Hand-over after the visit to a dealer who equips decorating contractors and trains their crews.

They want a vertical wall printer: it stands on the floor in front of an indoor wall and prints a mural straight onto it with UV-cured ink. Hand painting takes their customers days. They would take 300 a year.

What it must do:
- Print an image 1.4 m tall and 1.5 m wide, with its lower edge no more than 0.55 m above the floor. Wider murals must be possible with added equipment.
- Finish that image in 5 minutes in single-pass mode.
- Join neighbouring passes within 0.1 mm, so that no line shows.
- Cope with walls that lean up to 20 mm per metre and are up to 60 mm out over the image, and with floors up to 5 mm uneven.
- Carry 0.4 kg of ink in four colours.

Where it works:
- Dry rooms, 10 to 35 °C, ceilings from 2.7 m.
- Earthed 230 V sockets for CEE 7/7 plugs, 250 W at most. Pictures arrive on a USB stick.
- Two people bring it in a van: nothing packed longer than 1.8 m, and no lift over 45 kg between them.

Safety:
- It must not tip when tilted 10 degrees in any direction.
- There must be an emergency stop to ISO 13850. Nothing may drop when the power fails, and nothing may restart by itself.

Money: the dealer pays 5,500 euros, so our factory cost should stay under 3,500 euros.

Our own works cuts, folds, welds, mills and turns. Regular suppliers cast, forge, mould, extrude, print, plate and coat, and build circuit boards. Catalogue drives and electronics are no problem.

# The design

**Keeping one stripe beside the last**

A printhead I can afford covers a stripe 25.4 mm wide, so 1.5 m takes 60 stripes. Five minutes leaves 5 s for each, and the 0.1 mm joint is the hard part.

A frame spanning the whole image would be stiff, but it can never print wider than its own beams. A tower that steps along the wall can. On free wheels it fails on the floor: one wheel 5 mm up on a 250 mm wheelbase moves a head at 1.95 m sideways by 1,950 × 5/250 = 39 mm. So the tower gets a levelled track of two 1,100 mm sections, joined by 12 mm pins. Twelve M8 feet screw in from below. They can lift it by about 8 mm and still fill the 7.9 mm of thread under the rail's bore. No hole breaks the tread.

The track needs 4.4 m of rail per machine, 1,320 m a year, which pays for an extrusion die. The tyres are TPU moulded on aluminium hubs. Their treads are turned afterwards, because 0.1 mm on the 125 mm diameter is already 0.02 mm per stripe. They run with 0.5 mm a side between the rail's lips.

Both far wheels are keyed to one axle, so the base doesn't skew. Accelerating 39 kg at 0.5 m/s² takes 20 N, and rolling at 3 per cent takes 11 N. A closed-loop stepper with a 10:1 planetary gearbox and a 1:1 belt is rated for 75 N at the tread. Stepping always the same way takes up the backlash. Creep of the tyre stays unseen, since the encoder is on the motor.

**Six kilograms up and down**

I allow 6.4 kg for carriage, head and ink, a weight of 63 N. At 0.8 m/s a stroke with run-up takes about 2 s, so up and back takes 4 s and the base steps during the return. Sixty stripes take 4 minutes.

A 16 mm ball screw of 20 mm lead would need 2,400 rpm. Its whirling speed over 1.9 m is about 15.1 × 10⁷ × 13.5/1,900² = 565 rpm, so a toothed belt wins. A 20-tooth pulley of 5 mm pitch has a radius of 15.9 mm. A 0.64 N m servo on it directly gives 40 N, too little. Through a 72:24 belt stage it gives 121 N, or 115 N after losses, at 1,440 rpm. This is the only servo. The other axes are slow, and steppers there help the cost.

A 4 N m spring-applied brake sits on the pulley shaft and holds 4/0.0159 = 252 N, four times the load. It still holds if the stage belt breaks. If the main belt breaks, nothing holds the carriage, and steel cords only make that rarer. Before release the carriage must get a catch that holds it without the belt.

The mast is stock 40 × 80 profile with its wide side along the wall. Its weak direction is toward the wall, so two ties join it to a post 135 mm behind. To pack within 1.8 m it splits at 1,570 mm above the floor, on dowels and splice bars. The guide rail's butt lies 120 mm lower, so the upper rail bridges the joint. Two guide blocks stand 96 mm apart. The 2 kg head, at most about 0.21 m out, loads them with 4.2 N m/0.096 m = 44 N at rest. The belt pulls 68 mm behind the blocks' faces and the load's centre lies roughly 40 mm in front of them, so the peak pull of 340 N adds 340 × 108/96 = 383 N. The belt also runs 61 mm to the side of the rail, which adds a similar force across it. Both are little for blocks rated at 11.4 kN.

**Following a crooked wall**

Over 1.4 m the wall may lean by 28 mm, while drops want a gap of a few millimetres. Moving the whole tower in and out means moving 39 kg. Moving only the head means 2 kg, so the head rides on a 12 mm miniature rail with 100 mm of travel between stop pins. A stepper with a 2 mm lead screw drives it. It is rated for 100 N, far above the slide's friction, and the screw locks itself.

At 20 mm/s against 800 mm/s it follows 25 mm per metre. Ultrasonic sensors sit 72 mm above and below the head's middle, 0.09 s ahead, so a sudden step of more than 1.8 mm can't be followed at full speed. They sit 56 mm behind the nozzles, outside their 30 mm blind zone.

The UV lamp hangs 104 mm below the nozzles and cures 0.13 s after the drop lands, but only on the way up. I print upward and return empty. The track's outer side can stand roughly 110 to 200 mm from the wall.

Dowels locate the printhead on its plate, that plate on the chassis, and the chassis on the slide block. A stainless frame stands 0.4 mm before the nozzles.

**Making 300 a year**

A mould for a metre-high console costs tens of thousands of euros, over 100 euros a machine in the first year. Folded 1.52 mm aluminium needs no tool, so every cover uses that one sheet. Most flat brackets come from two plates, 9.53 and 6.35 mm: the thick one takes M5 threads in its edge, the thin one M3. Posts, ties and arms are sawn profile, and shafts are turned C45. Motors, guides, brake, panel computer, printhead and supplies are bought.

**Leads, stop circuit and service**

A drag chain hangs in a loop between the upper tie and the carriage. Inside the carriage cover, most of the head's leads lie in loops that pay out its stroke. The mains cord lies in a bight between the rails.

The stop button drops the brake and a contactor that cuts 48 V to the drives and 24 V to the carriage. A second contact breaks the servo's enable. Only the reset button brings them back, while the computer stays on.

The track goes together first, then deck, mast and posts, scan drive, wheels, carriage and head, and last the console with its wired tray. Two screws under the idler tension the main belt. For transport the carriage is lowered onto its buffer, the belt is unclamped, the upper limit sensor is unscrewed, the screws at the mast's joint are loosened, and the upper rail and mast slide off together. Ink is primed with a syringe through a magnetic cap. There is no pump or wiper, which saves money and costs the operator time.

**Check against the brief**

- Image height and lower edge: met. The nozzles run from 448 to 2,203 mm between buffers, less about 20 mm at each end for the limits. Run-up and lamp offset leave about 1.55 m, starting near 0.5 m.
- Width: met. Travel is 1,829 mm, or about 1,770 mm between limits. More track needs a longer cord.
- Five minutes: the motion is met by calculation, 4 minutes. The cure isn't shown: 40 W on 42 mm at 0.8 m/s give at most 0.12 J/cm², and an ink that needs more needs a stronger lamp.
- Joint of 0.1 mm: missed as modelled. At 1.95 m it allows one wheel only 0.1 × 250/1,950 = 0.013 mm of rise per stripe, finer than extruded treads run. Before release the base needs a tilt sensor to correct each stripe. Tyre creep and sway of the mast come on top, to be tested.
- Wall: met, 25 mm per metre and 100 mm of travel between pins, less a little for the limits. There is no crash switch; the frame only takes the first knock. The upper sensor must be made to stop the stroke at a step the head can't follow.
- Floor: met, 8 mm.
- Ink: met, four 100 ml tanks, 0.4 kg.
- Dry rooms, 10 to 35 °C: to be tested. Sealing is light. If the ink is too thick at 10 °C, it needs a heater, which the model lacks.
- Ceiling: met. The highest point is the lead over the tanks, 2,435 mm with the carriage at the top.
- Supply and pictures: 230 V plug and USB socket met, 250 W to be measured. Lamp 40, printhead board 48, computer 20, brake 20 and lifting 50 W make 178 W, which leaves 72 W for the other motors and losses. The servo driver's torque limit is set to the motor's rated 0.64 N m, which holds starts to 115 N, or 92 W. With that the sum peaks at 220 W; if the other motors and losses push it past 250, the limit must drop. The peak of 340 N at full speed would take 272 W by itself.
- Packing: met, about 1,610 mm without the upper mast.
- Lift: to be weighed. The mass budget is 39.2 kg for the printer and 18.8 kg for the track in two sections.
- Tilt: not shown. Along the wall the sum passes too narrowly for an estimated centre of mass; to be tested there, and toward and away from the wall, where the centre must lie within 220 − 884 × tan 10° = 64 mm of the middle. With the nozzles at 1,870 mm I estimate the centre of mass 830 mm up and 23 mm toward the far end. On wheels alone that end tips at 7 degrees. The near end reaches about 10, but only 9.5 with the carriage at the top, which lifts the centre by 6.4 × 330/39 = 54 mm. So all four bearing blocks carry skids over the rails, which bring the far end to 15 and the near end to 18. The worst place is the far stop, where the skids overhang the rail and the end blocks are their last support, 195 mm from the printer's middle. With the carriage at the top that gives arctan((195 − 23)/884) = 11.0 degrees. The skids clear the rail by 1 mm, so the printer first rocks by 1/70, or 0.8 degrees, which leaves 10.2. A gap of 1.5 mm would leave 9.8. So the far stop must move 20 mm inward, which gives 11.6.
- Stop, power failure and restart: met in the circuit, to be proved on the first machine. Its performance level, at least c by ISO 13850, is still to be worked out.
- Broken main belt: missed. For the carriage's catch I still have to work out what trips it when the belt goes slack, whether it grips the rail or the mast, and how it stops 6.4 kg that may already be moving at 0.8 m/s. The model doesn't have it.
- Factory cost: not costed; parts and labour must be priced before release. Stock profile, two plate thicknesses, one sheet, a single servo and hand priming serve it.

design.py (build123d, millimetres) builds the pieces and their assembly, and ends with product, the parts list, where each made piece names the folder of its shop programs. Its other words: bodies: what moves as one, the first standing still; joins: how the copies of a body hold; joints: a tree, each at 0 in the pose drawn; stops: copies that meet at the end of a range; couples: gears, screws, belts and cables; cables: drawn only; order: each copy with the way it comes from, and how far; show: about six seconds of the product at work; slings: cloth or cord fast to two bodies; yearly: how many are made in a year; spec: the ratings, loads, sizes and flows of such a product; drives: what moves each axis; tools: tool points with their payload; unit: two parts of one bought reducer or screw. Part 1 of 5:

FILE: design.py
"""Vertical UV wall printer on its track. x leads away from the wall, y along it, z up."""

import math
from functools import cache

from build123d import *


# ---------------------------------------------------------------- stock and standards
SHEET, BEND_R = 1.52, 1.6  # all covers, and their inside radius
BEND_OUT = SHEET + BEND_R
PLATE, THIN_PLATE = 9.53, 6.35
PITCH = {3: 0.5, 4: 0.7, 5: 0.8, 6: 1, 8: 1.25}  # ISO metric coarse
TAP_DRILL = {3: 2.5, 4: 3.3, 5: 4.2, 6: 5, 8: 6.8}
CLEAR = {3: 3.4, 4: 4.5, 5: 5.5, 6: 6.6, 8: 9}
SINK = 2.24  # ISO 10642 head, in diameters
CLINCH_HOLE, STANDOFF_HOLE = {3: 4.2, 4: 5.4, 6: 8.7}, {3: 4.2, 4: 7.1}
KEY_SEAT, KEY_HUB = {3: 1.8, 4: 2.5, 5: 3}, {3: 1.4, 4: 1.8, 5: 2.3}  # DIN 6885 depths
LEAD_IN, SLIP = 0.5, 0.03  # SLIP comes off a shaft where a hub slides on
DOWEL_TIGHT, DOWEL_FREE = {3: 2.97, 4: 3.97, 8: 7.97}, {3: 3.02, 8: 8.02}  # reamed for ISO 2338 m6
REAM_STOCK, REAM_RUN = 0.2, 1.5  # the drill is so much smaller than the reamer, and goes so much deeper
CAP_HEAD = {3: 5.5, 4: 7, 5: 8.5, 6: 10, 8: 13}  # ISO 4762
BUTTON_HEAD = {3: (5.7, 1.65), 4: (7.6, 2.2), 5: (9.5, 2.75), 6: (10.5, 3.3), 8: (14, 4.4)}  # ISO 7380
WASHER = {3: (3.2, 7, 0.5), 4: (4.3, 9, 0.8), 5: (5.3, 10, 1), 6: (6.4, 12, 1.6), 8: (8.4, 16, 1.6)}  # ISO 7089
HEAVY_WASHER = {5: (5.3, 15, 2), 6: (6.4, 17, 3), 8: (8.4, 21, 4)}  # DIN 7349, where a head bears over a slot
TOOTHED_WASHER = {4: (4.3, 8, 0.5), 8: (8.4, 15, 0.8)}  # DIN 6798 A, which bites through a coat
NYLOC = {4: (7, 3.2, 5), 5: (8, 4.7, 6.2), 8: (13, 6.8, 9.2)}  # across the flats, hexagon, whole height
CLINCH_BODY = {3: (6.3, 1.5), 4: (7.9, 2), 6: (11, 4)}
SLOT, LIP, CORE = 8.2, 2.1, 6.8  # T-slot 8; the core takes an M8 tap
CELL, CELL_SLOT = 30, (16.5, 5.1, 9)  # 30 series: width under the lips, depth of its straight wall, whole depth
MAST_CELL, MAST_SLOT, MAST_WALL = 40, (18.5, 9, 12.5), 2
CORE_TAP = 24
FLANGE_60, FLANGE_60_T, PILOT_60, BOLTS_60, SHAFT_60 = 60, 7, 50, 49.5, 14  # 60 mm servo face: four plain 5.5 holes on a circle of 70
HTD3 = dict(pitch=3, back=0.8, land=0.38, root=0.95, tip=0.5, deep=1.05, groove=2, groove_deep=1.28, flange=1.2, hub=7.5)
HTD5 = dict(pitch=5, back=1.17, land=0.57, root=1.55, tip=0.85, deep=1.8, groove=3.25, groove_deep=2.16, flange=1.5, hub=8)
BELT_W, PULLEY_FACE = 15, 17

# ---------------------------------------------------------------- track
GAUGE = 440
TRACK_L, TRACK_W, TRACK_H = 1100, 44, 28  # one section
TROUGH_W, TROUGH_H = 33, 5
TRACK_WALL, TRACK_WEB, TRACK_BORE, TRACK_ROOM_W, TRACK_PORT_X, TRACK_PORT_TAP = 4, 16, 12.3, 3.5, 16.5, 15
TRACK_JOINT_Y = -55
FOOT_BASE, FOOT_NUT, FOOT_STUD, FOOT_Y = 12, 4, 20, (-470, 0, 470)
FOOT_H = FOOT_BASE + FOOT_NUT
SLEEPER_Y, SLEEPER_L = (-335, 335), GAUGE - TRACK_W
END_BLOCK_H, END_BLOCK_X, END_BLOCK_NOTCH, END_BLOCK_MAGNET = 46, (-50, 25), (-28, -16), (-45, 38)  # from the middle of the tread, -x inboard
LOCK_Y, LOCK_L = TRACK_L / 2 - 35, 16
TRACK_PIN_D, TRACK_PIN_L = 12, 100
TRACK_MAGNET_T = 8
TREAD_Z = FOOT_H + TRACK_H
SECTION_Y = (TRACK_JOINT_Y - TRACK_L / 2, TRACK_JOINT_Y + TRACK_L / 2)

# ---------------------------------------------------------------- base
WHEEL_D, WHEEL_W, WHEELBASE = 125, 32, 250
TYRE_CROWN, TYRE_R, TYRE_SQUASH = 0.3, 2, 0.1  # the printer's weight flattens the crown
HUB_D, HUB_DISH_D, HUB_WEB, HUB_BOSS_D = 110, 98, 10, 23
TYRE_RIB_Z, TYRE_RIB_W, TYRE_RIB_H = 8, 3, 1.5  # two ribs lock the tyre in the hub
AXLE_Y, AXLE_Z = WHEELBASE / 2, TREAD_Z + WHEEL_D / 2 - TYRE_SQUASH
DECK_X, DECK_Y, DECK_Z, DECK_R = 390, 340, 160, 5
DECK_UNDER = DECK_Z - PLATE
DECK_CABLE, DECK_EARTH, PLATE_GROMMET_HOLE = (40, -25), (40, -70), 22
BLOCK_T, BLOCK_W, BLOCK_BELOW = 25.4, 76.2, 22.5
BLOCK_X = DECK_X / 2 - BLOCK_T / 2
BLOCK_SCREW_Y = (-25, 15)  # from the axle
BEAM_AHEAD, BEAM_L = 37, DECK_X - 2 * BLOCK_T
SKID_W, SKID_FOOT_W, SKID_TOP, SKID_WAIST, SKID_FOOT_H, SKID_GAP, SKID_SCREW_Z = 30, 168, 40, -18, 10, 1, 26
HANGER_L, HANGER_T, HANGER_SCREW_X = 69.85, 15.875, 22
HANGER_H = DECK_UNDER - AXLE_Z - CELL / 2
AXLE_D, WHEEL_BEARING_D, WHEEL_BEARING_W = 15, 35, 15.9  # bearing 3202
CLIP_D, CLIP_W = 37, 1.6  # groove for DIN 472 35 x 1.5
AXLE_BAR, AXLE_PULLEY_D, STUB_HEAD_D, STUB_HEAD_L = 17.462, 17, 20, 4
AXLE_SHOULDER = BLOCK_X - WHEEL_BEARING_W / 2
HUB_BOSS_L = GAUGE / 2 - WHEEL_W / 2 - BLOCK_X - WHEEL_BEARING_W / 2
AXLE_SEAT_L = WHEEL_BEARING_W + HUB_BOSS_L + HUB_WEB - 0.5  # ends short, so that the washer clamps the hub
WHEEL_KEY, WHEEL_KEY_AT, AXLE_TAP = (5, 14), 28, 14  # width and length; from the shoulder
TRAVEL_TEETH, TRAVEL_BELT_TEETH, TRAVEL_RATIO = 24, 60, 10
TRAVEL_Y = AXLE_Y - (TRAVEL_BELT_TEETH - TRAVEL_TEETH) * HTD5["pitch"] / 2
TRAVEL_PULLEY_X, TRAVEL_KEY, TRAVEL_KEY_X = 138, (5, 16), 149
TRAVEL_FACE_X = TRAVEL_PULLEY_X - 1 - PLATE
TRAVEL_BRACKET_W, TRAVEL_BRACKET_BELOW, TRAVEL_SCREW_Y, TRAVEL_SLOT, TENSION = 70, 34, 14, 7, 4
REDUCER_L, TRAVEL_MOTOR_L = 62, 76
TRAVEL_LIMIT_X = -160  # under both beams
TRAVEL_GUARD_X, TRAVEL_GUARD_Y, TRAVEL_GUARD_Z = 171.5, (-6, 99, 150), 68  # its near end, the bearing block, its far end
TRAVEL_GUARD_W, TRAVEL_GUARD_LIP, TRAVEL_GUARD_SCREWS = 32, 21, [(182, 15), (182, 80)]

# ---------------------------------------------------------------- mast and scan drive
MAST_X, MAST_Y, MAST_TOP, MAST_JOINT = -140, 70, 2290, 1570
MAST_NEAR, MAST_FAR = MAST_Y - MAST_CELL, MAST_Y + MAST_CELL
MAST_CORES = (-MAST_CELL / 2, MAST_CELL / 2)
SPLICE_W, SPLICE_T, SPLICE_L, SPLICE_SCREWS = 15.875, 6.35, 160, (-60, -20, 20, 60)
MAST_PIN_D, MAST_PIN_L, MAST_PIN_ROOM = 8, 40, 22  # in both cores at the joint
UPPER_PIN_HOLES = (DOWEL_FREE[MAST_PIN_D], 8.2)  # the dowel behind the rail locates, the other has room
STRIP_W, STRIP_T, STRIP_END = 12.7, 4, 8
RAIL_15 = dict(w=15, h=15, waist=11, pitch=60, hole=4.5, head=7.5, sink=5.3, top=28, gap=4.3, block_w=34, block_l=61.4, steel_l=39.4, holes=26, thread=4, deep=5)
RAIL_12 = dict(w=12, h=8, waist=10, pitch=25, hole=3.5, head=6, sink=4.5, top=13, gap=3, block_w=27, block_l=45.4, steel_l=32.4, holes=20, thread=3, deep=3.5)
LOWER_RAIL_L, UPPER_RAIL_L = 1100, 840  # the upper rail bridges the mast's joint with two screws
RAIL_BUTT = MAST_TOP - UPPER_RAIL_L
SCAN_X, SCAN_Z, IDLER_Z = -95, 282.5, 2255
SCAN_TEETH, SCAN_BELT_TEETH = 20, round(2 * (IDLER_Z - SCAN_Z) / HTD5["pitch"]) + 20
SCAN_R = SCAN_TEETH * HTD5["pitch"] / (2 * math.pi)
BIG_TEETH, SMALL_TEETH, STAGE_BELT_TEETH, STAGE_CENTRES = 72, 24, 106, 83.85
SERVO_DX, SERVO_L, SERVO_SHAFT_L = 7, 78, 30
SERVO_DZ = -math.sqrt(STAGE_CENTRES**2 - SERVO_DX**2)
SERVO_KEY_HOLE = 9  # passes a 4 mm hexagon key wherever the servo stands in its slots
STAGE_Y = MAST_NEAR - PLATE - 1  # where the hubs of both stage pulleys end
SCAN_PLATE_LEFT, SCAN_PLATE_RIGHT, SCAN_PLATE_TOP = MAST_X - MAST_CELL / 2 - SCAN_X, 39, 47.5  # from the shaft
SCAN_PLATE_MAST_Z, FRONT_PLATE_FEET, REAR_PLATE_FEET = (-95, 28), (-56, -32), (-56, 25)
SCAN_BEARING_BORE, SCAN_BEARING_D, SCAN_BEARING_W, SCAN_BEARING_LIP = 12, 28, 8, 24  # bearing 6001
SCAN_SEAT_D, SCAN_JOURNAL_D = SCAN_BEARING_D + 0.01, SCAN_BEARING_BORE + 0.01  # H7, m5
WAVE_WASHER = dict(bore=23, outside=27.6, thick=0.3, high=1.4)  # at its working height, behind the rear bearing
SCAN_SHOULDERS = (-MAST_CELL, MAST_CELL - WAVE_WASHER["high"])  # from the belt
PLATE_PIN_D, PLATE_PIN_L, PLATE_PIN_Z = 8, 16, -10  # stands in the mast's slot and lines up the two seats
SCAN_SHAFT_D, SCAN_SHAFT_NEAR, SCAN_SHAFT_STEP, SCAN_SHAFT_FAR = 14, -77, 49, 74  # from the belt
SCAN_KEYS = ((4, 20, -63, 12), (5, 20, 4, 14), (4, 14, 64.5, 11))  # width, length, place, shaft
CENTRE_HOLE = 4  # for the tailstock
BRAKE_D, BRAKE_L, BRAKE_PCD, BRAKE_BORE = 87, 42.3, 72, 11
GUARD_NEAR, GUARD_FOOT, GUARD_FOOT_W, GUARD_SCREW_Z = -25, 19, 80, 30
GUARD_X, GUARD_W = SCAN_X + (SCAN_PLATE_LEFT + SCAN_PLATE_RIGHT) / 2, SCAN_PLATE_RIGHT - SCAN_PLATE_LEFT + 2 * SHEET
GUARD_FOOT_SCREW = 11
PULLEY_GUARD_X, PULLEY_GUARD_H, PULLEY_GUARD_SCREW_X, BELT_SLOT_W = (-12, 37), 76, (10, 24), 6.5  # from the shaft
BUFFER, BUFFER_REACH, STOP_SCREW_X = 15, 42, 12
CAP_RIGHT, CAP_WING, CHEEK_X, CHEEK_BELOW, CHEEK_GAP, CHEEK_SCREW_X = 72, -27, (-23, 25), 23, 22, (-13, 15)
JACK_D, JACK_L = 5, 20  # the screws that lift the idler
LIMIT_EARLY, LIMIT_W, LIMIT_H = 7, 12, 16  # each limit faces its magnet this much before the buffer, and is still open on it

# ---------------------------------------------------------------- posts
POST_X, POST_Y, NEAR_POST_TOP, FAR_POST_TOP = -5, 125, 1160, 1570
ARM_Z, TIE_Z, POST_SCREW_Z = 630, (855, 1520), 1085
TIE_L = POST_X - CELL / 2 - MAST_X + MAST_CELL / 2
CLIP_BUNDLE, CLIP_BAND, CLIP_REACH, POST_CLIP_Z = 12, (10, 1.2), 14, (1260, 1480)  # P-clips for the drag chain's cables

# ---------------------------------------------------------------- console, from the foot of its back
CONSOLE_X, CONSOLE_W, CONSOLE_H, SLOPE = POST_X + CELL / 2, 280, 1000, 53
COLUMN, FRONT, NOSE, RIDGE = 78, 176, 195, 12
TOE_H, NECK_H, NOSE_H = 110, 742, 708
RISE = COLUMN * math.tan(math.radians(SLOPE))
BROW_H = CONSOLE_H - (NOSE - RIDGE) * math.tan(math.radians(SLOPE))
BACK_LINE = [(0, 0), (0, TOE_H), (COLUMN, TOE_H + RISE), (COLUMN, NECK_H), (0, NECK_H + RISE), (0, CONSOLE_H - SHEET)]
TOP_LINE = [(0, CONSOLE_H), (RIDGE, CONSOLE_H), (NOSE, BROW_H), (NOSE, NOSE_H), (FRONT, NOSE_H)]
SIDE_FLANGE, SIDE_SCREW_Y, SIDE_SCREW_X, SIDE_FOOT = 22, 127, (88, 146), (4, 156)
DOOR_T, DOOR_LOW, DOOR_GAP, DOOR_SCREW_H = 20, 14, 3, (60, 660)
SCREEN_W, SCREEN_H, SCREEN_S = 246, 184, 148  # s runs down the slope from the ridge
BEZEL_W, BEZEL_H, BEZEL_T, BEZEL_SCREWS = 272, 220, 4, (256, 204)
PC_W, PC_H, PC_T, SCREEN_ROOM = 238, 188, 38, 1.2
BUTTON_AT, USB_AT, BUTTON_HOLE, USB_HOLE = (20, 280), (-118, 286), 16.2, 19.2  # y and s
INLET_AT, INLET_W, INLET_H, INLET_SOCKET = (117, 52), 27.5, 47.5, -13.5  # IEC C14 with switch and fuse
FAN_AT, FAN, FAN_T, FAN_HOLES = (85, 62), 80, 25, 71.5
STOP_AT, STOP_HOLE, RESET_AT, CAP_REST_AT, VENT_AT = (125, 722), 22.3, (100, 762), (127, 560), (75, 850)  # on the far side
GROMMET_HOLE, GROMMET_AT, EARTH_AT, DOOR_EARTH_AT = 20, ((70, 45), (95, 880)), (-90, 60), (-60, 60)  # y and height
TRAY_W, TRAY_LOW, TRAY_HIGH, TRAY_OFF = 232, 140, 700, 10
TRAY_SCREWS = [(y, h) for y in (-100, 100) for h in (232, 690)]
SUPPLY_AT, SUPPLY_SIZE, SUPPLY_HOLES = ((-58.5, 352), (58.5, 352)), (115, 215, 30), (50, 150)  # on the tray: y and height
DRIVE_AT, DRIVE_SIZE, DRIVE_HOLES = ((-72, 540), (12, 540)), (76, 118, 34), 110
CONTACTOR_AT, CONTACTOR_SIZE, CONTACTOR_HOLES = (85, 540), (45, 74, 57), 64
FILTER_AT, FILTER_SIZE, FILTER_HOLES = (-70, 176), (40, 66, 26), 57
RESISTOR_AT, RESISTOR_SIZE, RESISTOR_HOLES = (15, 182), (30, 74, 22), 64
MOTION_AT, MOTION_BOARD, BOARD_T, BOARD_INSET, MOTION_OFF = (-22, 656), (124, 78), 1.6, 4.5, 8
MOTION_PLUGS = {"stepper": (-44, -32), "servo": (-20, -32), "supply": (4, -32), "brake": (16, -32), "fan": (28, -32), "contactor": (43, -32), "near limit": (-44, 32), "far limit": (-32, 32),
                "low limit": (-18, 32), "high limit": (-6, 32), "link": (10, 32), "reset": (26, 32), "stop": (43, 32)}  # keyed sockets on the board

# ---------------------------------------------------------------- carriage and head, from the middle of the two blocks' faces
CARRIAGE = Vector(MAST_X, MAST_NEAR - RAIL_15["top"], 1865)
BLOCK_Z, UPRIGHT_W, UPRIGHT_H = 48, 40, 160
SCAN_UP, SCAN_DOWN = MAST_TOP - BUFFER - CARRIAGE.Z - UPRIGHT_H / 2, -1425
STOP_Z = CARRIAGE.Z + SCAN_DOWN - UPRIGHT_H / 2 - BUFFER
BOX_LEFT, BOX_RIGHT, BOX_NEAR, BOX_H = -7, 128, -102, 110
BOX_TAB_X, BOX_SIDE_SCREWS, BOX_WING, BOX_VENT = 40, (-42, 12), (28, -20), (78, -15, 66, 8)
BOX_STAY_AT, BOX_STAY_L = (112, -44), 90  # the screw in the cover's face
NOSE_X, NOSE_Z, TONGUE_X, TONGUE_SCREW_X = -58, (-32, 18), (82, 116), (90, 108)
CABLE_HOLE = (107, 36)
GAP_RAIL_L, GAP_RAIL_X, GAP_BLOCK_X, GAP_OUT, GAP_IN = 170, 31, 34, -60, 40
PIN_D, PIN_L, PIN_Z = 4, 16, 9.5
PIN_X = (GAP_BLOCK_X + GAP_OUT - (RAIL_12["block_l"] + PIN_D) / 2, GAP_BLOCK_X + GAP_IN + (RAIL_12["block_l"] + PIN_D) / 2)
SCREW_Y, GAP_MOTOR_X, GAP_SCREW_L, GAP_LEAD = -54, 86, 150, 2
NEMA17, NEMA17_L, NEMA17_HOLES, NEMA17_PILOT = 42.3, 34, 31, 22
BRIDGE_H, BRIDGE_NEAR, BRIDGE_NOTCH, BRIDGE_SCREW_Z = 86, -78, (-32, 58), 36
NUT_X, NUT_BLOCK_H, NUT_BLOCK_NEAR, NUT_SCREW_Z, NUT_PCD, NUT_BARREL = 6, 32, -68, 10, 16, 10.2
MAGNET_D, MAGNET_T, MAGNET_HOLE, SCAN_MAGNET, GAP_MAGNET = 6, 3, 6.1, (26, -30), (15, -21)
GAP_LIMIT_X, GAP_LIMIT_HOLES = (GAP_MAGNET[0] + GAP_OUT, GAP_MAGNET[0] + GAP_IN), 16
BELT_BACK_X = SCAN_X + SCAN_R + HTD5["back"] - MAST_X
BELT_Y = MAST_Y - CARRIAGE.Y
BELT_ARM_H, BELT_ARM_SCREW_Z, CLAMP_SIZE, CLAMP_HOLES = 70, 28, (10, 36, 65), (26, 44)
CLAMP_Z, BELT_ARM_KNEE = -10, 36  # the arm is cranked down, so that the top buffer has its whole stroke
CHAIN_X, CHAIN_W, CHAIN_H, CHAIN_PITCH, CHAIN_END, CHAIN_HOLES, CHAIN_LOOP_Z = -33, 38, 20, 30, 30, 18, 1065
CHAIN_SCREW_Z, CHAIN_WALL, CHAIN_COMB = -20, 2.5, (4, 4, 12)  # the teeth that the cables are tied to: count, width, length
GAP_BOARD_AT, GAP_BOARD, GAP_BOARD_OFF = (38, 0), (78, 84), 65  # off the carriage plate, over the slide
GAP_PLUGS = {"upper sensor": (-24, 36), "laser": (-13, 36), "link": (-2, 36), "motor": (11.5, 36), "supply": (24, 36), "level": (-31, 18),
             "lower sensor": (-24, -36), "lamp": (-13, -36), "head": (-3, -36), "out limit": (9, -36), "in limit": (23, -36)}
TANK_BOX, TANK_BOX_AT = (78, 140, 115), (84, -32, 90)
LEVEL_LEAD_AT, LEVEL_LEAD_HOLE, LEVEL_LOOP_Z = (-10, 102), 9, 238  # where the floats' lead enters the tank box's near wall, and the top of its loop
SHELF_L, SHELF_SCREW_Y, TONGUE_TOP = 126, 51, TANK_BOX_AT[2] - THIN_PLATE
SPIGOT_D, SPIGOT_BORE = 2.4, 1.4  # for ink tube 3 x 2
TANK_SIZE, TANK_Y, TANK_OUTLET_X, TANK_OUTLET_D, TANK_FLOAT_X = (60, 32, 80), (-51, -17, 17, 51), -20, 10, -20  # 100 ml of ink each
CHASSIS_FAR = -PLATE - RAIL_12["top"]
CHASSIS_NEAR = CHASSIS_FAR - THIN_PLATE
HEAD_FRONT, HEAD_BACK, HEAD_NEAR, HEAD_FAR, HEAD_Z, HEAD_H = -245, -60, -110, -20, 7.5, 115
HEAD_ARM_END, HEAD_ARM_H, HEAD_SCREW_X, DATUM_SCREW_Z = 50, 54, (-225, -69), (-40, 0, 40)
NOZZLE_Y, NOZZLE_SIZE, NOZZLE_OUT, PRINTHEAD_SCREWS, PRINTHEAD_L = -68, (34, 30), 3, ((-24, -14), (24, 14)), 34
PRINTHEAD_FLANGE, PRINTHEAD_PINS = (56, 38, 3), ((-24, 14), (24, -14))
HEAD_PIN_D, HEAD_PIN_L, PRINTHEAD_PIN_L, DATUM_PIN_Z, SLIDER_PIN_X = 3, 12, 8, (-20, 20), (-11, 11)  # dowels from the printhead to the gap block
NOZZLE_GUARD, NOZZLE_GUARD_T, NOZZLE_GUARD_SCREW_Z = (70, 84), 3.42, 33  # stands 0.4 before the nozzles
NOZZLE_GUARD_SCREWS = [(0, s * NOZZLE_GUARD_SCREW_Z) for s in (-1, 1)]
NOZZLE_CAP, CAP_MAGNETS, CAP_MAGNET_OUT, CAP_PORT_D = (66, 52), (52, 36), 1.7, 5
SEAL_SIZE, SEAL_ROOM, SEAL_T = (34, 28), (27, 17), 3  # lies round the rows of nozzles, squeezed to 2.1
DAMPER_SIZE, DAMPER_Z, DAMPER_INLET_Y = (45, 30, 8), (-13.5, -4.5, 4.5, 13.5), -6
DAMPER_X = HEAD_FRONT + THIN_PLATE + PRINTHEAD_L
HOLDER_H, HOLDER_FOOT, HOLDER_LEG, HOLDER_SCREW = 48, 20, 58, (12, 14)
HEAD_BOARD_X, HEAD_BOARD, HEAD_BOARD_OFF = -101, (66, 86), 5
HOOD_X, HOOD_Y, HOOD_L, HOOD_W, HOOD_H, HOOD_BRIM, HOOD_SCREWS = -136.5, -66, 117, 43, 31, 72, (93, 60)
SENSOR_D, SENSOR_BLOCK_X, SENSOR_SCREW_Y, SENSOR_FRONT = 18, -35, 15, -55.5  # M18 x 1 barrel, from the hood's middle
LASER_X, LASER_SCREW_Y, LASER_BLOCK, LASER_D = 6, 9.5, (19, 25.4, 22.225), 12
LASER_HOOD_X, LASER_HOOD_L = -14.5, 63  # from the block's middle
LAMP_SIZE, LAMP_TAIL, LAMP_PAD, LAMP_FAN, LAMP_GRIP = (135, 50, 27), 25, 2, (50, 37), 35  # the fan's housing: length and height

UP, DOWN, RIGHT, LEFT, FAR, NEAR = (0, 0, 1), (0, 0, -1), (1, 0, 0), (-1, 0, 0), (0, 1, 0), (0, -1, 0)
BOTH = (-1, 1)
ON_BASE = (Align.CENTER, Align.CENTER, Align.MIN)


# ================================================================ features
def at(x, y, z, way=UP, toward=None):
    """A place whose z points along way and whose x points toward."""
    return Location(Plane((x, y, z), toward or (UP if way[0] else RIGHT), way))


def grid(a, b):
    """The four corners of a pattern a by b."""
    return [(i * a / 2, j * b / 2) for i in BOTH for j in BOTH]


def turned(outline):
    """A solid of revolution about z, from (radius, z) points."""
    return Solid.revolve(Face(Wire.make_polygon([(r, 0, z) for r, z in outline])), 360, Axis.Z)


def drill_point(d):
    return d / 2 / math.tan(math.radians(59))


class Block(BasePartObject):
    """A box between two values on each axis."""

    def __init__(self, xs, ys, zs, mode=Mode.ADD):
        low, high = Vector(min(xs), min(ys), min(zs)), Vector(max(xs), max(ys), max(zs))
        super().__init__(Solid.make_box(*(high - low), Plane(low)), mode=mode)


class Rod(BasePartObject):
    """A cylinder between two heights."""

    def __init__(self, d, z0, z1, mode=Mode.ADD):
        super().__init__(Solid.make_cylinder(d / 2, abs(z1 - z0), Plane((0, 0, min(z0, z1)))), mode=mode)


class Drilled(Rod):
    """A plain hole from the face down."""

    def __init__(self, d, depth):
        super().__init__(d, 0, -depth, Mode.SUBTRACT)


class Tapped(BasePartObject):
    """A blind thread, with the tap drill three pitches deeper."""

    def __init__(self, d, depth):
        core, floor = TAP_DRILL[d], depth + 3 * PITCH[d]
        super().__init__(turned([(0, 0), (d / 2, 0), (d / 2, -depth), (core / 2, -depth), (core / 2, -floor), (0, -floor - drill_point(core))]), mode=Mode.SUBTRACT)


class Reamed(BasePartObject):
    """A blind dowel hole, with its drill a little deeper."""

    def __init__(self, d, depth):
        core, floor = round(d - REAM_STOCK, 1), depth + REAM_RUN
        super().__init__(turned([(0, 0), (d / 2, 0), (d / 2, -depth), (core / 2, -depth), (core / 2, -floor), (0, -floor - drill_point(core))]), mode=Mode.SUBTRACT)


class Sunk(BasePartObject):
    """A clearance hole, countersunk for ISO 10642."""

    def __init__(self, d, depth):
        r, head = CLEAR[d] / 2, SINK * d / 2
        super().__init__(turned([(0, 0), (head, 0), (r, r - head), (r, -depth), (0, -depth)]), mode=Mode.SUBTRACT)


class KeySeat(BasePartObject):
    """A seat for a DIN 6885 A key, along x, from the shaft's skin down."""

    def __init__(self, width, length):
        with BuildSketch(mode=Mode.PRIVATE) as seat:
            SlotOverall(length, width)
        super().__init__(Solid.extrude(seat.face(), (0, 0, -KEY_SEAT[width])), mode=Mode.SUBTRACT)


def rounded_face(points, radii):
    """A polygon with a radius at the corners that have one."""
    face = Face(Wire.make_polygon(points))
    for radius in sorted(set(radii) - {0}):
        corners = [Vector(p) for p, r in zip(points, radii) if r == radius]
        face = face.fillet_2d(radius, [v for v in face.vertices() if any((Vector(v) - c).length < 1e-4 for c in corners)])
    return face if face.normal_at().Z > 0 else -face


def bend_radii(line):
    """The radius that a folded sheet shows at each inner point of line, the metal lying to its right."""
    legs = [Vector(b) - Vector(a) for a, b in zip(line, line[1:])]
    return [BEND_OUT if a.cross(b).Z < 0 else BEND_R for a, b in zip(legs, legs[1:])]


def folded(line):
    """The section of a sheet folded along line, the metal lying to its right."""
    rights = [(Vector(b) - Vector(a)).normalized().cross(Vector(UP)) for a, b in zip(line, line[1:])]
    mitres = [rights[0], *((a + b) / (1 + a.dot(b)) for a, b in zip(rights, rights[1:])), rights[-1]]
    inside, radii = [tuple(Vector(p) + m * SHEET)[:2] for p, m in zip(line, mitres)], bend_radii(line)
    return rounded_face([*line, *inside[::-1]], [0, *radii, 0, 0, *(round(BEND_OUT + BEND_R - r, 3) for r in radii[::-1]), 0])


class Flange(BasePartObject):
    """A square bend and its leg. The origin is the sharp outer corner; the bend runs along x, the panel lies toward -y and the leg rises along z. ears widen the leg to close a box's corners."""

    def __init__(self, width, leg, ears=0):
        corner = folded([(-BEND_OUT - 0.5, SHEET), (-SHEET, SHEET), (-SHEET, leg)])
        flange = Solid.extrude(Plane.YZ.offset(-width / 2) * corner, (width, 0, 0))
        if ears:
            flange = flange.fuse(Solid.make_box(width + 2 * ears, SHEET, leg - BEND_OUT - 1, Plane((-width / 2 - ears, -SHEET, BEND_OUT + 1)))).clean()
        super().__init__(flange)


def edge_at(x, y, z, out, rise):
    """Where a Flange stands whose outer face looks along out and whose leg runs along rise."""
    return Location(Plane((x, y, z), Vector(out).cross(Vector(rise)), rise))


def slotted_section(cell, cells, slot):
    """A T-slot profile of one or two square cells in a row along y."""
    under, straight, deep = slot
    floor = under / 2 - (deep - straight)
    half = [(1, SLOT / 2), (-LIP, SLOT / 2), (-LIP, under / 2), (-straight, under / 2), (-deep, floor)]
    middles = [(k - (cells - 1) / 2) * cell for k in range(cells)]
    with BuildSketch(mode=Mode.PRIVATE) as section:
        RectangleRounded(cell, cells * cell, 2)
        with Locations(*[Location((s * cell / 2, y), 90 - 90 * s) for s in BOTH for y in middles], *[Location((0, s * cells * cell / 2), 90 * s) for s in BOTH]):
            Polygon(*half, *[(u, -v) for u, v in half[::-1]], align=None, mode=Mode.SUBTRACT)
        with Locations(*[(0, y) for y in middles]):
            Circle(CORE / 2, mode=Mode.SUBTRACT)
        corner = (cell - under) / 2 - 2 * MAST_WALL
        if corner > 3:
            with Locations(*grid(cell - 2 * MAST_WALL - corner, cells * cell - 2 * MAST_WALL - corner)):
                RectangleRounded(corner, corner, 1, mode=Mode.SUBTRACT)
        if cells == 2:  # the room between the two cores
            waist = (cell - under) / 2 - MAST_WALL
            quarter = [(cell / 2 - MAST_WALL, waist), (cell / 2 - straight - 1, waist), (cell / 2 - straight - 1 - (deep - waist), deep)]
            side = [*[(u, -v) for u, v in quarter[::-1]], *quarter]
            Polygon(*side, *[(-u, -v) for u, v in side], align=None, mode=Mode.SUBTRACT)
    return section.face()


def rail_holes(rail, length):
    """Where a profile rail's screws lie, from its middle."""
    count = int((length - 2 * rail["head"]) // rail["pitch"]) + 1
    return [(k - (count - 1) / 2) * rail["pitch"] for k in range(count)]


def board_holes(size):
    return grid(size[0] - 2 * BOARD_INSET, size[1] - 2 * BOARD_INSET)


def on_slope(y, s, out=0):
    """A place on the console's sloping face, from the foot of its back: s down from the ridge, x along the wall."""
    cos, sin = math.cos(math.radians(SLOPE)), math.sin(math.radians(SLOPE))
    return at(RIDGE + s * cos + out * sin, y, CONSOLE_H - s * sin + out * cos, (sin, 0, cos), FAR)


# ================================================================ track
def track_section():
    with BuildSketch(mode=Mode.PRIVATE) as section:
        RectangleRounded(TRACK_W, TRACK_H + TROUGH_H, 1.5, align=(Align.CENTER, Align.MIN))
        with Locations((0, TRACK_H)):
            Rectangle(TROUGH_W, TROUGH_H, align=(Align.CENTER, Align.MIN), mode=Mode.SUBTRACT)
        with Locations((0, TRACK_H / 2)):
            Circle(TRACK_BORE / 2, mode=Mode.SUBTRACT)  # takes the joining pin
            with GridLocations(2 * TRACK_PORT_X, 0, 2, 1):
                Circle(TAP_DRILL[6] / 2, mode=Mode.SUBTRACT)  # screw ports
            with GridLocations(TRACK_WEB + TRACK_ROOM_W, 0, 2, 1):
                RectangleRounded(TRACK_ROOM_W, TRACK_H - 2 * TRACK_WALL, 1.5, mode=Mode.SUBTRACT)
    return section.face()


def make_track_rail():  # no hole breaks the tread; +x is its outer side
    with BuildPart() as rail:
        with BuildSketch(Plane.XZ):
            add(track_section())
        extrude(amount=TRACK_L / 2, both=True)
        with Locations(*[at(TRACK_W / 2, y + s * CELL / 2, TRACK_H / 2, RIGHT) for y in SLEEPER_Y for s in BOTH]):
            Drilled(CLEAR[8], TRACK_W)
        with Locations(*[at(0, y, 0, DOWN) for y in FOOT_Y]):
            Drilled(8, TRACK_H / 2)  # M8 for the levelling feet, from below into the bore
        with Locations(*[at(TRACK_W / 2, s * LOCK_Y, TRACK_H / 2, RIGHT) for s in BOTH]):
            Drilled(6, TRACK_W / 2)  # M6 for a lock screw
        with Locations(*[at(s * TRACK_PORT_X, e * TRACK_L / 2, TRACK_H / 2, (0, e, 0)) for s in BOTH for e in BOTH]):
            Drilled(6, TRACK_PORT_TAP)  # M6 for an end block
    return rail.part


def make_sleeper():
    with BuildPart() as sleeper:
        extrude(slotted_section(CELL, 2, CELL_SLOT), SLEEPER_L / 2, both=True)
        with Locations(*[at(0, s * CELL / 2, e * SLEEPER_L / 2, (0, 0, e)) for s in BOTH for e in BOTH]):
            Drilled(8, CORE_TAP)
    return sleeper.part


def make_end_block():  # meets the tyre near axle height; the skid passes its notch, and its wing carries a limit's magnet
    (wing, side), (inner, outer) = END_BLOCK_X, END_BLOCK_NOTCH
    with BuildPart() as block:
        with BuildSketch():
            add(rounded_face([(wing, -TRACK_H), (side, -TRACK_H), (side, END_BLOCK_H), (outer, END_BLOCK_H), (outer, TROUGH_H), (inner, TROUGH_H), (inner, END_BLOCK_H), (wing, END_BLOCK_H)],
                             [10, 3, 3, 3, 1.5, 1.5, 3, 3]))
        extrude(amount=PLATE)
        for places, d in (([(s * TRACK_PORT_X, -TRACK_H / 2) for s in BOTH], CLEAR[6]), ([END_BLOCK_MAGNET], MAGNET_HOLE)):
            with Locations(*[(x, z, PLATE) for x, z in places]):
                Drilled(d, PLATE)
    return block.part


# ================================================================ base
BLOCK_SCREWS = [(s * BLOCK_X, e * (AXLE_Y - y)) for e in BOTH for s in BOTH for y in BLOCK_SCREW_Y]
HANGER_SCREWS = grid(2 * HANGER_SCREW_X, 2 * (AXLE_Y + BEAM_AHEAD))
TRAVEL_SCREWS = [(TRAVEL_FACE_X + PLATE / 2, TRAVEL_Y + s * TRAVEL_SCREW_Y) for s in BOTH]
COLUMN_SCREWS = [*[(MAST_X, MAST_Y + y) for y in MAST_CORES], *[(POST_X, s * POST_Y) for s in BOTH]]
PLATE_SCREWS = [*[(SCAN_X + x, MAST_NEAR - PLATE / 2) for x in FRONT_PLATE_FEET], *[(SCAN_X + x, MAST_FAR + PLATE / 2) for x in REAR_PLATE_FEET]]
CONSOLE_SCREWS = [(CONSOLE_X + x, s * SIDE_SCREW_Y) for s in BOTH for x in SIDE_SCREW_X]


def make_deck():
    with BuildPart() as deck:
        with BuildSketch():
            RectangleRounded(DECK_X, DECK_Y, DECK_R)
            with Locations(*TRAVEL_SCREWS):  # the travel belt is tightened in these
                SlotCenterToCenter(TENSION, TRAVEL_SLOT, rotation=90, mode=Mode.SUBTRACT)
            with Locations(DECK_CABLE):
                Circle(PLATE_GROMMET_HOLE / 2, mode=Mode.SUBTRACT)
        extrude(amount=PLATE)
        with Locations((0, 0, PLATE)):
            with Locations(*BLOCK_SCREWS):
                Sunk(6, PLATE)
            for places, d in ((HANGER_SCREWS, CLEAR[6]), (COLUMN_SCREWS, CLEAR[8]), (PLATE_SCREWS, CLEAR[5]), (TRAVEL_GUARD_SCREWS, CLEAR[4]), (CONSOLE_SCREWS, 5),
                              ([(GUARD_X, GUARD_NEAR - GUARD_FOOT_SCREW), DECK_EARTH], 4)):
                with Locations(*places):
                    Drilled(d, PLATE)
    return deck.part


def make_bearing_block():
    near, top = -BEAM_AHEAD - CELL / 2, DECK_UNDER - AXLE_Z
    with BuildPart() as block:
        Block((-BLOCK_T / 2, BLOCK_T / 2), (near, near + BLOCK_W), (-BLOCK_BELOW, top))
        with Locations(at(0, 0, 0, RIGHT)):
            Rod(WHEEL_BEARING_D, -BLOCK_T / 2, BLOCK_T / 2, Mode.SUBTRACT)  # H7
            for s in BOTH:
                Rod(CLIP_D, s * WHEEL_BEARING_W / 2, s * (WHEEL_BEARING_W / 2 + CLIP_W), Mode.SUBTRACT)
        chamfer([e for e in block.edges().filter_by(GeomType.CIRCLE) if abs(e.center().X) > BLOCK_T / 2 - 0.01], LEAD_IN)
        with Locations(at(BLOCK_T / 2, -BEAM_AHEAD, 0, RIGHT)):
            Drilled(CLEAR[8], BLOCK_T)
        with Locations(at(BLOCK_T / 2, -BEAM_AHEAD, SKID_SCREW_Z, RIGHT)):
            Drilled(8, BLOCK_T)  # M8 for a skid on either face
        with Locations(*[(0, y, top) for y in BLOCK_SCREW_Y]):
            Tapped(6, 13)
    return block.part


def make_skid():  # lands on the rail's lip if the printer rocks toward either end
    sole = TREAD_Z + TROUGH_H + SKID_GAP - AXLE_Z
    half = [(SKID_W / 2, SKID_TOP), (SKID_W / 2, SKID_WAIST), (SKID_FOOT_W / 2, sole + SKID_FOOT_H), (SKID_FOOT_W / 2, sole)]
    with BuildPart() as skid:
        with BuildSketch():
            add(rounded_face([*half, *[(-y, z) for y, z in half[::-1]]], [3] * 8))
        extrude(amount=THIN_PLATE)
        with Locations((0, 0, THIN_PLATE), (0, SKID_SCREW_Z, THIN_PLATE)):
            Sunk(8, THIN_PLATE)
    return skid.part


def make_beam():
    with BuildPart() as beam:
        extrude(slotted_section(CELL, 1, CELL_SLOT), BEAM_L / 2, both=True)
        with Locations(*[at(0, 0, e * BEAM_L / 2, (0, 0, e)) for e in BOTH]):
            Drilled(8, CORE_TAP)
    return beam.part


def make_hanger():
    with BuildPart() as hanger:
        Box(HANGER_L, HANGER_T, HANGER_H, align=ON_BASE)
        with Locations(*[(s * HANGER_SCREW_X, 0, HANGER_H) for s in BOTH]):
            Drilled(CLEAR[6], HANGER_H)
    return hanger.part


def axle_end(shoulder):
    """The turned end that carries a bearing and a wheel, as (radius, z) from the shoulder out."""
    r, slip, step, end = AXLE_D / 2, (AXLE_D - SLIP) / 2, shoulder + WHEEL_BEARING_W - LEAD_IN, shoulder + AXLE_SEAT_L
    return [(r, shoulder), (r, step), (slip, step + LEAD_IN), (slip, end - LEAD_IN), (slip - LEAD_IN, end), (0, end)]


def drive_axle_outline():
    seat, r = TRAVEL_PULLEY_X - 1, (AXLE_PULLEY_D - SLIP) / 2
    return [*[(r, -z) for r, z in axle_end(AXLE_SHOULDER)[::-1]], (AXLE_BAR / 2, -AXLE_SHOULDER), (AXLE_BAR / 2, seat), (r, seat), (r, AXLE_SHOULDER), *axle_end(AXLE_SHOULDER)]


def stub_axle_outline():
    return [(0, -STUB_HEAD_L), (STUB_HEAD_D / 2, -STUB_HEAD_L), (STUB_HEAD_D / 2, 0), *axle_end(0)]


def make_drive_axle():
    with BuildPart() as axle:
        add(turned(drive_axle_outline()))
        with Locations(*[at(AXLE_D / 2, 0, s * (AXLE_SHOULDER + WHEEL_KEY_AT), RIGHT) for s in BOTH]):
            KeySeat(*WHEEL_KEY)
        with Locations(at(AXLE_PULLEY_D / 2, 0, TRAVEL_KEY_X, RIGHT)):
            KeySeat(*TRAVEL_KEY)
        with Locations(*[at(0, 0, s * (AXLE_SHOULDER + AXLE_SEAT_L), (0, 0, s)) for s in BOTH]):
            Tapped(6, AXLE_TAP)
    return axle.part


def make_stub_axle():
    with BuildPart() as axle:
        add(turned(stub_axle_outline()))
        with Locations(at(AXLE_D / 2, 0, WHEEL_KEY_AT, RIGHT)):
            KeySeat(*WHEEL_KEY)
        with Locations((0, 0, AXLE_SEAT_L)):
            Tapped(6, AXLE_TAP)
    return axle.part


def tyre_ribs():
    """The two rings that the tyre has and the hub lacks, as a section on XZ."""
    return [Pos(HUB_D / 2, s * TYRE_RIB_Z) * Rectangle(2 * TYRE_RIB_H, TYRE_RIB_W, mode=Mode.PRIVATE) for s in BOTH]


def make_wheel_hub():
    inner, bore = -WHEEL_W / 2, AXLE_D / 2
    with BuildPart() as hub:
        add(turned([(bore + LEAD_IN, inner - HUB_BOSS_L), (HUB_BOSS_D / 2, inner - HUB_BOSS_L), (HUB_BOSS_D / 2, inner), (HUB_D / 2, inner), (HUB_D / 2, -inner),
                    (HUB_DISH_D / 2, -inner), (HUB_DISH_D / 2, inner + HUB_WEB), (bore, inner + HUB_WEB), (bore, inner - HUB_BOSS_L + LEAD_IN)]))
        with BuildSketch(Plane.XZ):
            add(tyre_ribs())
        revolve(axis=Axis.Z, mode=Mode.SUBTRACT)
        Block((0, bore + KEY_HUB[5]), (-WHEEL_KEY[0] / 2, WHEEL_KEY[0] / 2), (inner - HUB_BOSS_L, inner + HUB_WEB), Mode.SUBTRACT)
    return hub.part


def make_tyre():
    edge = WHEEL_D / 2 - TYRE_CROWN  # the tread is turned true to the hub after moulding
    with BuildPart() as tyre:
        with BuildSketch(Plane.XZ):
            add(rounded_face([(HUB_D / 2, -WHEEL_W / 2), (edge, -WHEEL_W / 2), (WHEEL_D / 2, 0), (edge, WHEEL_W / 2), (HUB_D / 2, WHEEL_W / 2)], [0, TYRE_R, 0, TYRE_R, 0]))
            add(tyre_ribs())
        revolve(axis=Axis.Z)
    return tyre.part


def make_travel_bracket():
    top = DECK_UNDER - AXLE_Z
    with BuildPart() as bracket:
        with BuildSketch():
            add(rounded_face([(-TRAVEL_BRACKET_W / 2, top), (-TRAVEL_BRACKET_W / 2, -TRAVEL_BRACKET_BELOW), (TRAVEL_BRACKET_W / 2, -TRAVEL_BRACKET_BELOW), (TRAVEL_BRACKET_W / 2, top)], [0, 6, 6, 0]))
            Circle(PILOT_60 / 2 + 0.15, mode=Mode.SUBTRACT)
        extrude(amount=PLATE)
        with Locations(*[(x, y, PLATE) for x, y in grid(BOLTS_60, BOLTS_60)]):
            Drilled(CLEAR[5], PLATE)
        with Locations(*[at(s * TRAVEL_SCREW_Y, top, PLATE / 2, FAR) for s in BOTH]):
            Tapped(5, 12.5)
    return bracket.part


def make_travel_guard():
    (near, block, far), high = TRAVEL_GUARD_Y, DECK_UNDER - TRAVEL_GUARD_Z
    start, under_block = near + BEND_OUT, AXLE_Z - BLOCK_BELOW - 1 - TRAVEL_GUARD_Z
    with BuildPart() as guard:
        Block((0, -SHEET), (start, block), (BEND_OUT, high - BEND_OUT))
        Block((0, -SHEET), (block, far), (BEND_OUT, under_block))
        with Locations(edge_at(0, (start + 1 + far) / 2, 0, DOWN, LEFT)):
            Flange(far - start - 1, TRAVEL_GUARD_W)
        with Locations(edge_at(0, near, high / 2, NEAR, LEFT)):
            Flange(high - 2 * BEND_OUT - 2, TRAVEL_GUARD_W)
        with Locations(edge_at(-SHEET, (start + 1 + block) / 2, high, UP, RIGHT)):
            Flange(block - start - 1, TRAVEL_GUARD_LIP + SHEET)
        with Locations(*[(x - TRAVEL_GUARD_X, y, high) for x, y in TRAVEL_GUARD_SCREWS]):
            Drilled(CLINCH_HOLE[4], SHEET)
    return guard.part


# ================================================================ mast, posts and scan drive
def mast(length, tapped_end, pin_holes):
    """One section; its cores are tapped at one end and opened for the joint's dowels at the other."""
    with BuildPart() as section:
        extrude(slotted_section(MAST_CELL, 2, MAST_SLOT), length)
        with Locations(*[at(0, y, length * (tapped_end == UP), tapped_end) for y in MAST_CORES]):
            Drilled(8, CORE_TAP)
        for y, d in zip(MAST_CORES, pin_holes):
            with Locations(at(0, y, length * (tapped_end == DOWN), (0, 0, -tapped_end[2]))):
                Drilled(d, MAST_PIN_ROOM)
    return section.part


def make_lower_mast():
    return mast(MAST_JOINT - DECK_Z, DOWN, [DOWEL_TIGHT[MAST_PIN_D]] * len(MAST_CORES))


def make_upper_mast():
    return mast(MAST_TOP - MAST_JOINT, UP, UPPER_PIN_HOLES)


def tapped_bar(width, thick, length, places, d):
    """A flat that lies under a slot's lips, which are at z = 0."""
    with BuildPart() as bar:
        Block((-length / 2, length / 2), (-width / 2, width / 2), (0, -thick))
        with Locations(*[(x, 0) for x in places]):
            Drilled(d, thick)
    return bar.part


def make_splice_bar():
    return tapped_bar(SPLICE_W, SPLICE_T, SPLICE_L, SPLICE_SCREWS, 6)


def nut_strip(rail_length):
    places = rail_holes(RAIL_15, rail_length)
    return tapped_bar(STRIP_W, STRIP_T, 2 * (places[-1] + STRIP_END), places, 4)


def make_lower_nut_strip():
    return nut_strip(LOWER_RAIL_L)


def make_upper_nut_strip():
    return nut_strip(UPPER_RAIL_L)


def post(top, ties):
    with BuildPart() as bar:
        extrude(slotted_section(CELL, 1, CELL_SLOT), top - DECK_Z)
        with Locations(at(0, 0, 0, DOWN)):
            Drilled(8, CORE_TAP)
        for z, d in ((ARM_Z, 6), (POST_SCREW_Z, 6), *((z, 8) for z in ties)):
            with Locations(at(CELL / 2, 0, z - DECK_Z, RIGHT)):
                Drilled(CLEAR[d], CELL)
    return bar.part


def make_near_post():
    return post(NEAR_POST_TOP, ())


def make_far_post():
    return post(FAR_POST_TOP, TIE_Z)


def make_arm():
    with BuildPart() as arm:
        extrude(slotted_section(CELL, 1, CELL_SLOT), COLUMN)
    return arm.part


def make_tie():
    with BuildPart() as tie:
        extrude(slotted_section(CELL, 1, CELL_SLOT), TIE_L)
        with Locations((0, 0, TIE_L)):
            Drilled(8, CORE_TAP)
        with Locations(at(0, CELL / 2, MAST_CELL / 2, FAR)):
            Drilled(CLEAR[6], CELL)
    return tie.part


def scan_plate_features(feet, seat):
    """What both bearing plates have: the seat of a 6001 in the face that lies on the mast, and the holes for screws and dowel."""
    with Locations(at(0, 0, PLATE * (seat == UP), seat)):
        Drilled(SCAN_BEARING_LIP, PLATE)
        Drilled(SCAN_SEAT_D, SCAN_BEARING_W)
        Cone(SCAN_SEAT_D / 2 - LEAD_IN, SCAN_SEAT_D / 2 + LEAD_IN, 2 * LEAD_IN, align=(Align.CENTER, Align.CENTER, Align.MAX), mode=Mode.SUBTRACT)
    with Locations(*[(MAST_X - SCAN_X, z, PLATE) for z in SCAN_PLATE_MAST_Z]):
        Drilled(CLEAR[6], PLATE)
    with Locations((MAST_X - SCAN_X, PLATE_PIN_Z, PLATE)):
        Drilled(DOWEL_TIGHT[PLATE_PIN_D], PLATE)
    with Locations(*[at(x, DECK_Z - SCAN_Z, PLATE / 2, NEAR) for x in feet]):
        Tapped(5, 12.5)


def make_front_plate():
    foot, lug, lug_right = DECK_Z - SCAN_Z, STOP_Z - PLATE - SCAN_Z, SCAN_PLATE_LEFT + MAST_CELL
    with BuildPart() as plate:
        with BuildSketch():
            add(rounded_face([(SCAN_PLATE_LEFT, foot), (SCAN_PLATE_RIGHT, foot), (SCAN_PLATE_RIGHT, SCAN_PLATE_TOP), (lug_right, SCAN_PLATE_TOP), (lug_right, lug), (SCAN_PLATE_LEFT, lug)], [0, 0, 3, 3, 0, 0]))
            with Locations((SERVO_DX, SERVO_DZ)):  # the servo slides down to tighten the stage belt
                SlotCenterToCenter(TENSION, PILOT_60 + 0.4, rotation=90, mode=Mode.SUBTRACT)
                with Locations(*grid(BOLTS_60, BOLTS_60)):
                    SlotCenterToCenter(TENSION, CLEAR[5], rotation=90, mode=Mode.SUBTRACT)
        extrude(amount=PLATE)
        scan_plate_features(FRONT_PLATE_FEET, DOWN)
        with Locations(*[at(MAST_X - SCAN_X + s * STOP_SCREW_X, lug, PLATE / 2, FAR) for s in BOTH]):
            Tapped(5, 12.5)
        with Locations(at(SCAN_PLATE_LEFT, GUARD_SCREW_Z, PLATE / 2, LEFT), at(SCAN_PLATE_RIGHT, GUARD_SCREW_Z, PLATE / 2, RIGHT)):
            Tapped(4, 8)
    return plate.part

BRAKE_SCREWS = [(BRAKE_PCD / 2 * math.cos(math.radians(a)), BRAKE_PCD / 2 * math.sin(math.radians(a))) for a in (90, 210, 330)]


def make_rear_plate():
    foot = DECK_Z - SCAN_Z
    with BuildPart() as plate:
        with BuildSketch():
            add(rounded_face([(SCAN_PLATE_LEFT, foot), (SCAN_PLATE_RIGHT, foot), (SCAN_PLATE_RIGHT, SCAN_PLATE_TOP), (SCAN_PLATE_LEFT, SCAN_PLATE_TOP)], [0, 0, 10, 3]))
            with Locations((0, SERVO_DZ + 8)):  # lets air reach the servo, and a key its upper screw beside the mast
                RectangleRounded(46, 46, 10, mode=Mode.SUBTRACT)
        extrude(amount=PLATE)
        scan_plate_features(REAR_PLATE_FEET, UP)
        with Locations((SERVO_DX - BOLTS_60 / 2, SERVO_DZ - BOLTS_60 / 2, PLATE)):  # the lower screw beside the mast is held through it when the stage belt is tightened
            Drilled(SERVO_KEY_HOLE, PLATE)
        with Locations(*[(x, z, PLATE) for x, z in BRAKE_SCREWS]):
            Drilled(4, PLATE)
        with Locations(*[at(x, SCAN_PLATE_TOP, PLATE / 2, FAR) for x in PULLEY_GUARD_SCREW_X]):
            Tapped(4, 8)
    return plate.part


def scan_shaft_outline():
    big, seat, slip, brake = (SCAN_SHAFT_D - SLIP) / 2, SCAN_JOURNAL_D / 2, (SCAN_BEARING_BORE - SLIP) / 2, (BRAKE_BORE - SLIP) / 2
    front, rear = SCAN_SHOULDERS
    return [(0, SCAN_SHAFT_NEAR), (slip - LEAD_IN, SCAN_SHAFT_NEAR), (slip, SCAN_SHAFT_NEAR + LEAD_IN), (slip, -SCAN_SHAFT_STEP - LEAD_IN), (seat, -SCAN_SHAFT_STEP), (seat, front), (big, front), (big, rear), (seat, rear),
            (seat, SCAN_SHAFT_STEP - LEAD_IN), (brake, SCAN_SHAFT_STEP), (brake, SCAN_SHAFT_FAR - LEAD_IN), (brake - LEAD_IN, SCAN_SHAFT_FAR),
            (CENTRE_HOLE / 2, SCAN_SHAFT_FAR), (0, SCAN_SHAFT_FAR - CENTRE_HOLE / 2)]


def make_scan_shaft():
    with BuildPart() as shaft:
        add(turned(scan_shaft_outline()))
        for width, length, place, d in SCAN_KEYS:
            with Locations(at(d / 2, 0, place, RIGHT)):
                KeySeat(width, length)
    return shaft.part


def make_belt_guard():
    high, deep = SCAN_Z + SCAN_PLATE_TOP + SHEET - DECK_Z, MAST_NEAR - GUARD_NEAR
    with BuildPart() as guard:
        Block((BEND_OUT - GUARD_W / 2, GUARD_W / 2 - BEND_OUT), (0, SHEET), (BEND_OUT, high - BEND_OUT))
        with Locations(*[edge_at(s * GUARD_W / 2, 0, high / 2, (s, 0, 0), FAR) for s in BOTH]):
            Flange(high - 2 * BEND_OUT - 2, deep, 2.3)
        with Locations(edge_at(0, 0, high, UP, FAR)):
            Flange(GUARD_W - 2 * BEND_OUT - 2, deep - PLATE - 0.3, 2.3)
        with Locations(edge_at(0, SHEET, 0, DOWN, NEAR)):
            Flange(GUARD_FOOT_W, GUARD_FOOT + SHEET)
        with Locations(*[at(s * GUARD_W / 2, deep - PLATE / 2, SCAN_Z + GUARD_SCREW_Z - DECK_Z, (s, 0, 0)) for s in BOTH], (0, -GUARD_FOOT_SCREW, SHEET)):
            Drilled(CLEAR[4], SHEET)
    return guard.part


def make_pulley_guard():  # shuts the scan belt's nip between the bearing plates
    (left, right), half = PULLEY_GUARD_X, MAST_CELL - 0.5
    with BuildPart() as guard:
        Block((left, right - BEND_OUT), (-half, MAST_CELL + PLATE), (0, SHEET))
        with Locations(edge_at(right, 0, SHEET, RIGHT, DOWN)):
            Flange(2 * half, PULLEY_GUARD_H)
        with BuildSketch():
            with Locations((SCAN_R - 0.5, BELT_W / 2 + BELT_SLOT_W / 2)):  # open at one end, so that it comes off the belt
                SlotOverall(2 * MAST_CELL, BELT_SLOT_W, rotation=90, align=(Align.MAX, Align.CENTER))
        extrude(amount=SHEET, mode=Mode.SUBTRACT)
        with Locations(*[(x, MAST_CELL + PLATE / 2, SHEET) for x in PULLEY_GUARD_SCREW_X]):
            Drilled(CLEAR[4], SHEET)
    return guard.part


BUFFER_Y = CARRIAGE.Y - PLATE / 2  # both buffers meet the carriage plate's edge


def make_stop_plate():
    with BuildPart() as plate:
        with BuildSketch():
            add(rounded_face([(-MAST_CELL / 2, 0), (-MAST_CELL / 2, -BUFFER_REACH), (MAST_CELL / 2, -BUFFER_REACH), (MAST_CELL / 2, 0)], [0, 8, 8, 0]))
        extrude(amount=PLATE)
        with Locations(*[(s * STOP_SCREW_X, -PLATE / 2, PLATE) for s in BOTH]):
            Drilled(CLEAR[5], PLATE)
        with Locations((0, BUFFER_Y - MAST_NEAR, PLATE)):
            Drilled(4, PLATE)
    return plate.part


CHEEK_SCREWS = [(SCAN_X - MAST_X + x, s * (CHEEK_GAP + PLATE) / 2) for s in BOTH for x in CHEEK_SCREW_X]


def make_cap():
    half, near = MAST_CELL / 2, -MAST_CELL - BUFFER_REACH
    with BuildPart() as cap:
        with BuildSketch():
            add(rounded_face([(-half, near), (half, near), (half, CAP_WING), (CAP_RIGHT, CAP_WING), (CAP_RIGHT, MAST_CELL), (-half, MAST_CELL)], [8, 8, 5, 5, 5, 2]))
        extrude(amount=PLATE)
        with Locations((0, 0, PLATE)):
            with Locations(*[(0, y) for y in MAST_CORES]):
                Sunk(8, PLATE)
            with Locations(*CHEEK_SCREWS):
                Sunk(5, PLATE)
            with Locations((0, BUFFER_Y - MAST_Y)):
                Drilled(4, PLATE)
    return cap.part


def make_cheek():
    top, (left, right) = MAST_TOP - IDLER_Z, CHEEK_X
    with BuildPart() as cheek:
        with BuildSketch():
            add(rounded_face([(left, top), (left, -CHEEK_BELOW), (right, -CHEEK_BELOW), (right, top)], [0, 4, 4, 0]))
            SlotCenterToCenter(2 * TENSION, CLEAR[8], rotation=90, mode=Mode.SUBTRACT)  # the idler rises in it to tighten the scan belt
        extrude(amount=PLATE)
        with Locations(*[at(x, top, PLATE / 2, FAR) for x in CHEEK_SCREW_X]):
            Tapped(5, 12.5)
        with Locations(at(0, -CHEEK_BELOW, PLATE / 2, NEAR)):
            Drilled(JACK_D, CHEEK_BELOW)  # M5 into the slot, for the screw that lifts the idler's bolt
    return cheek.part
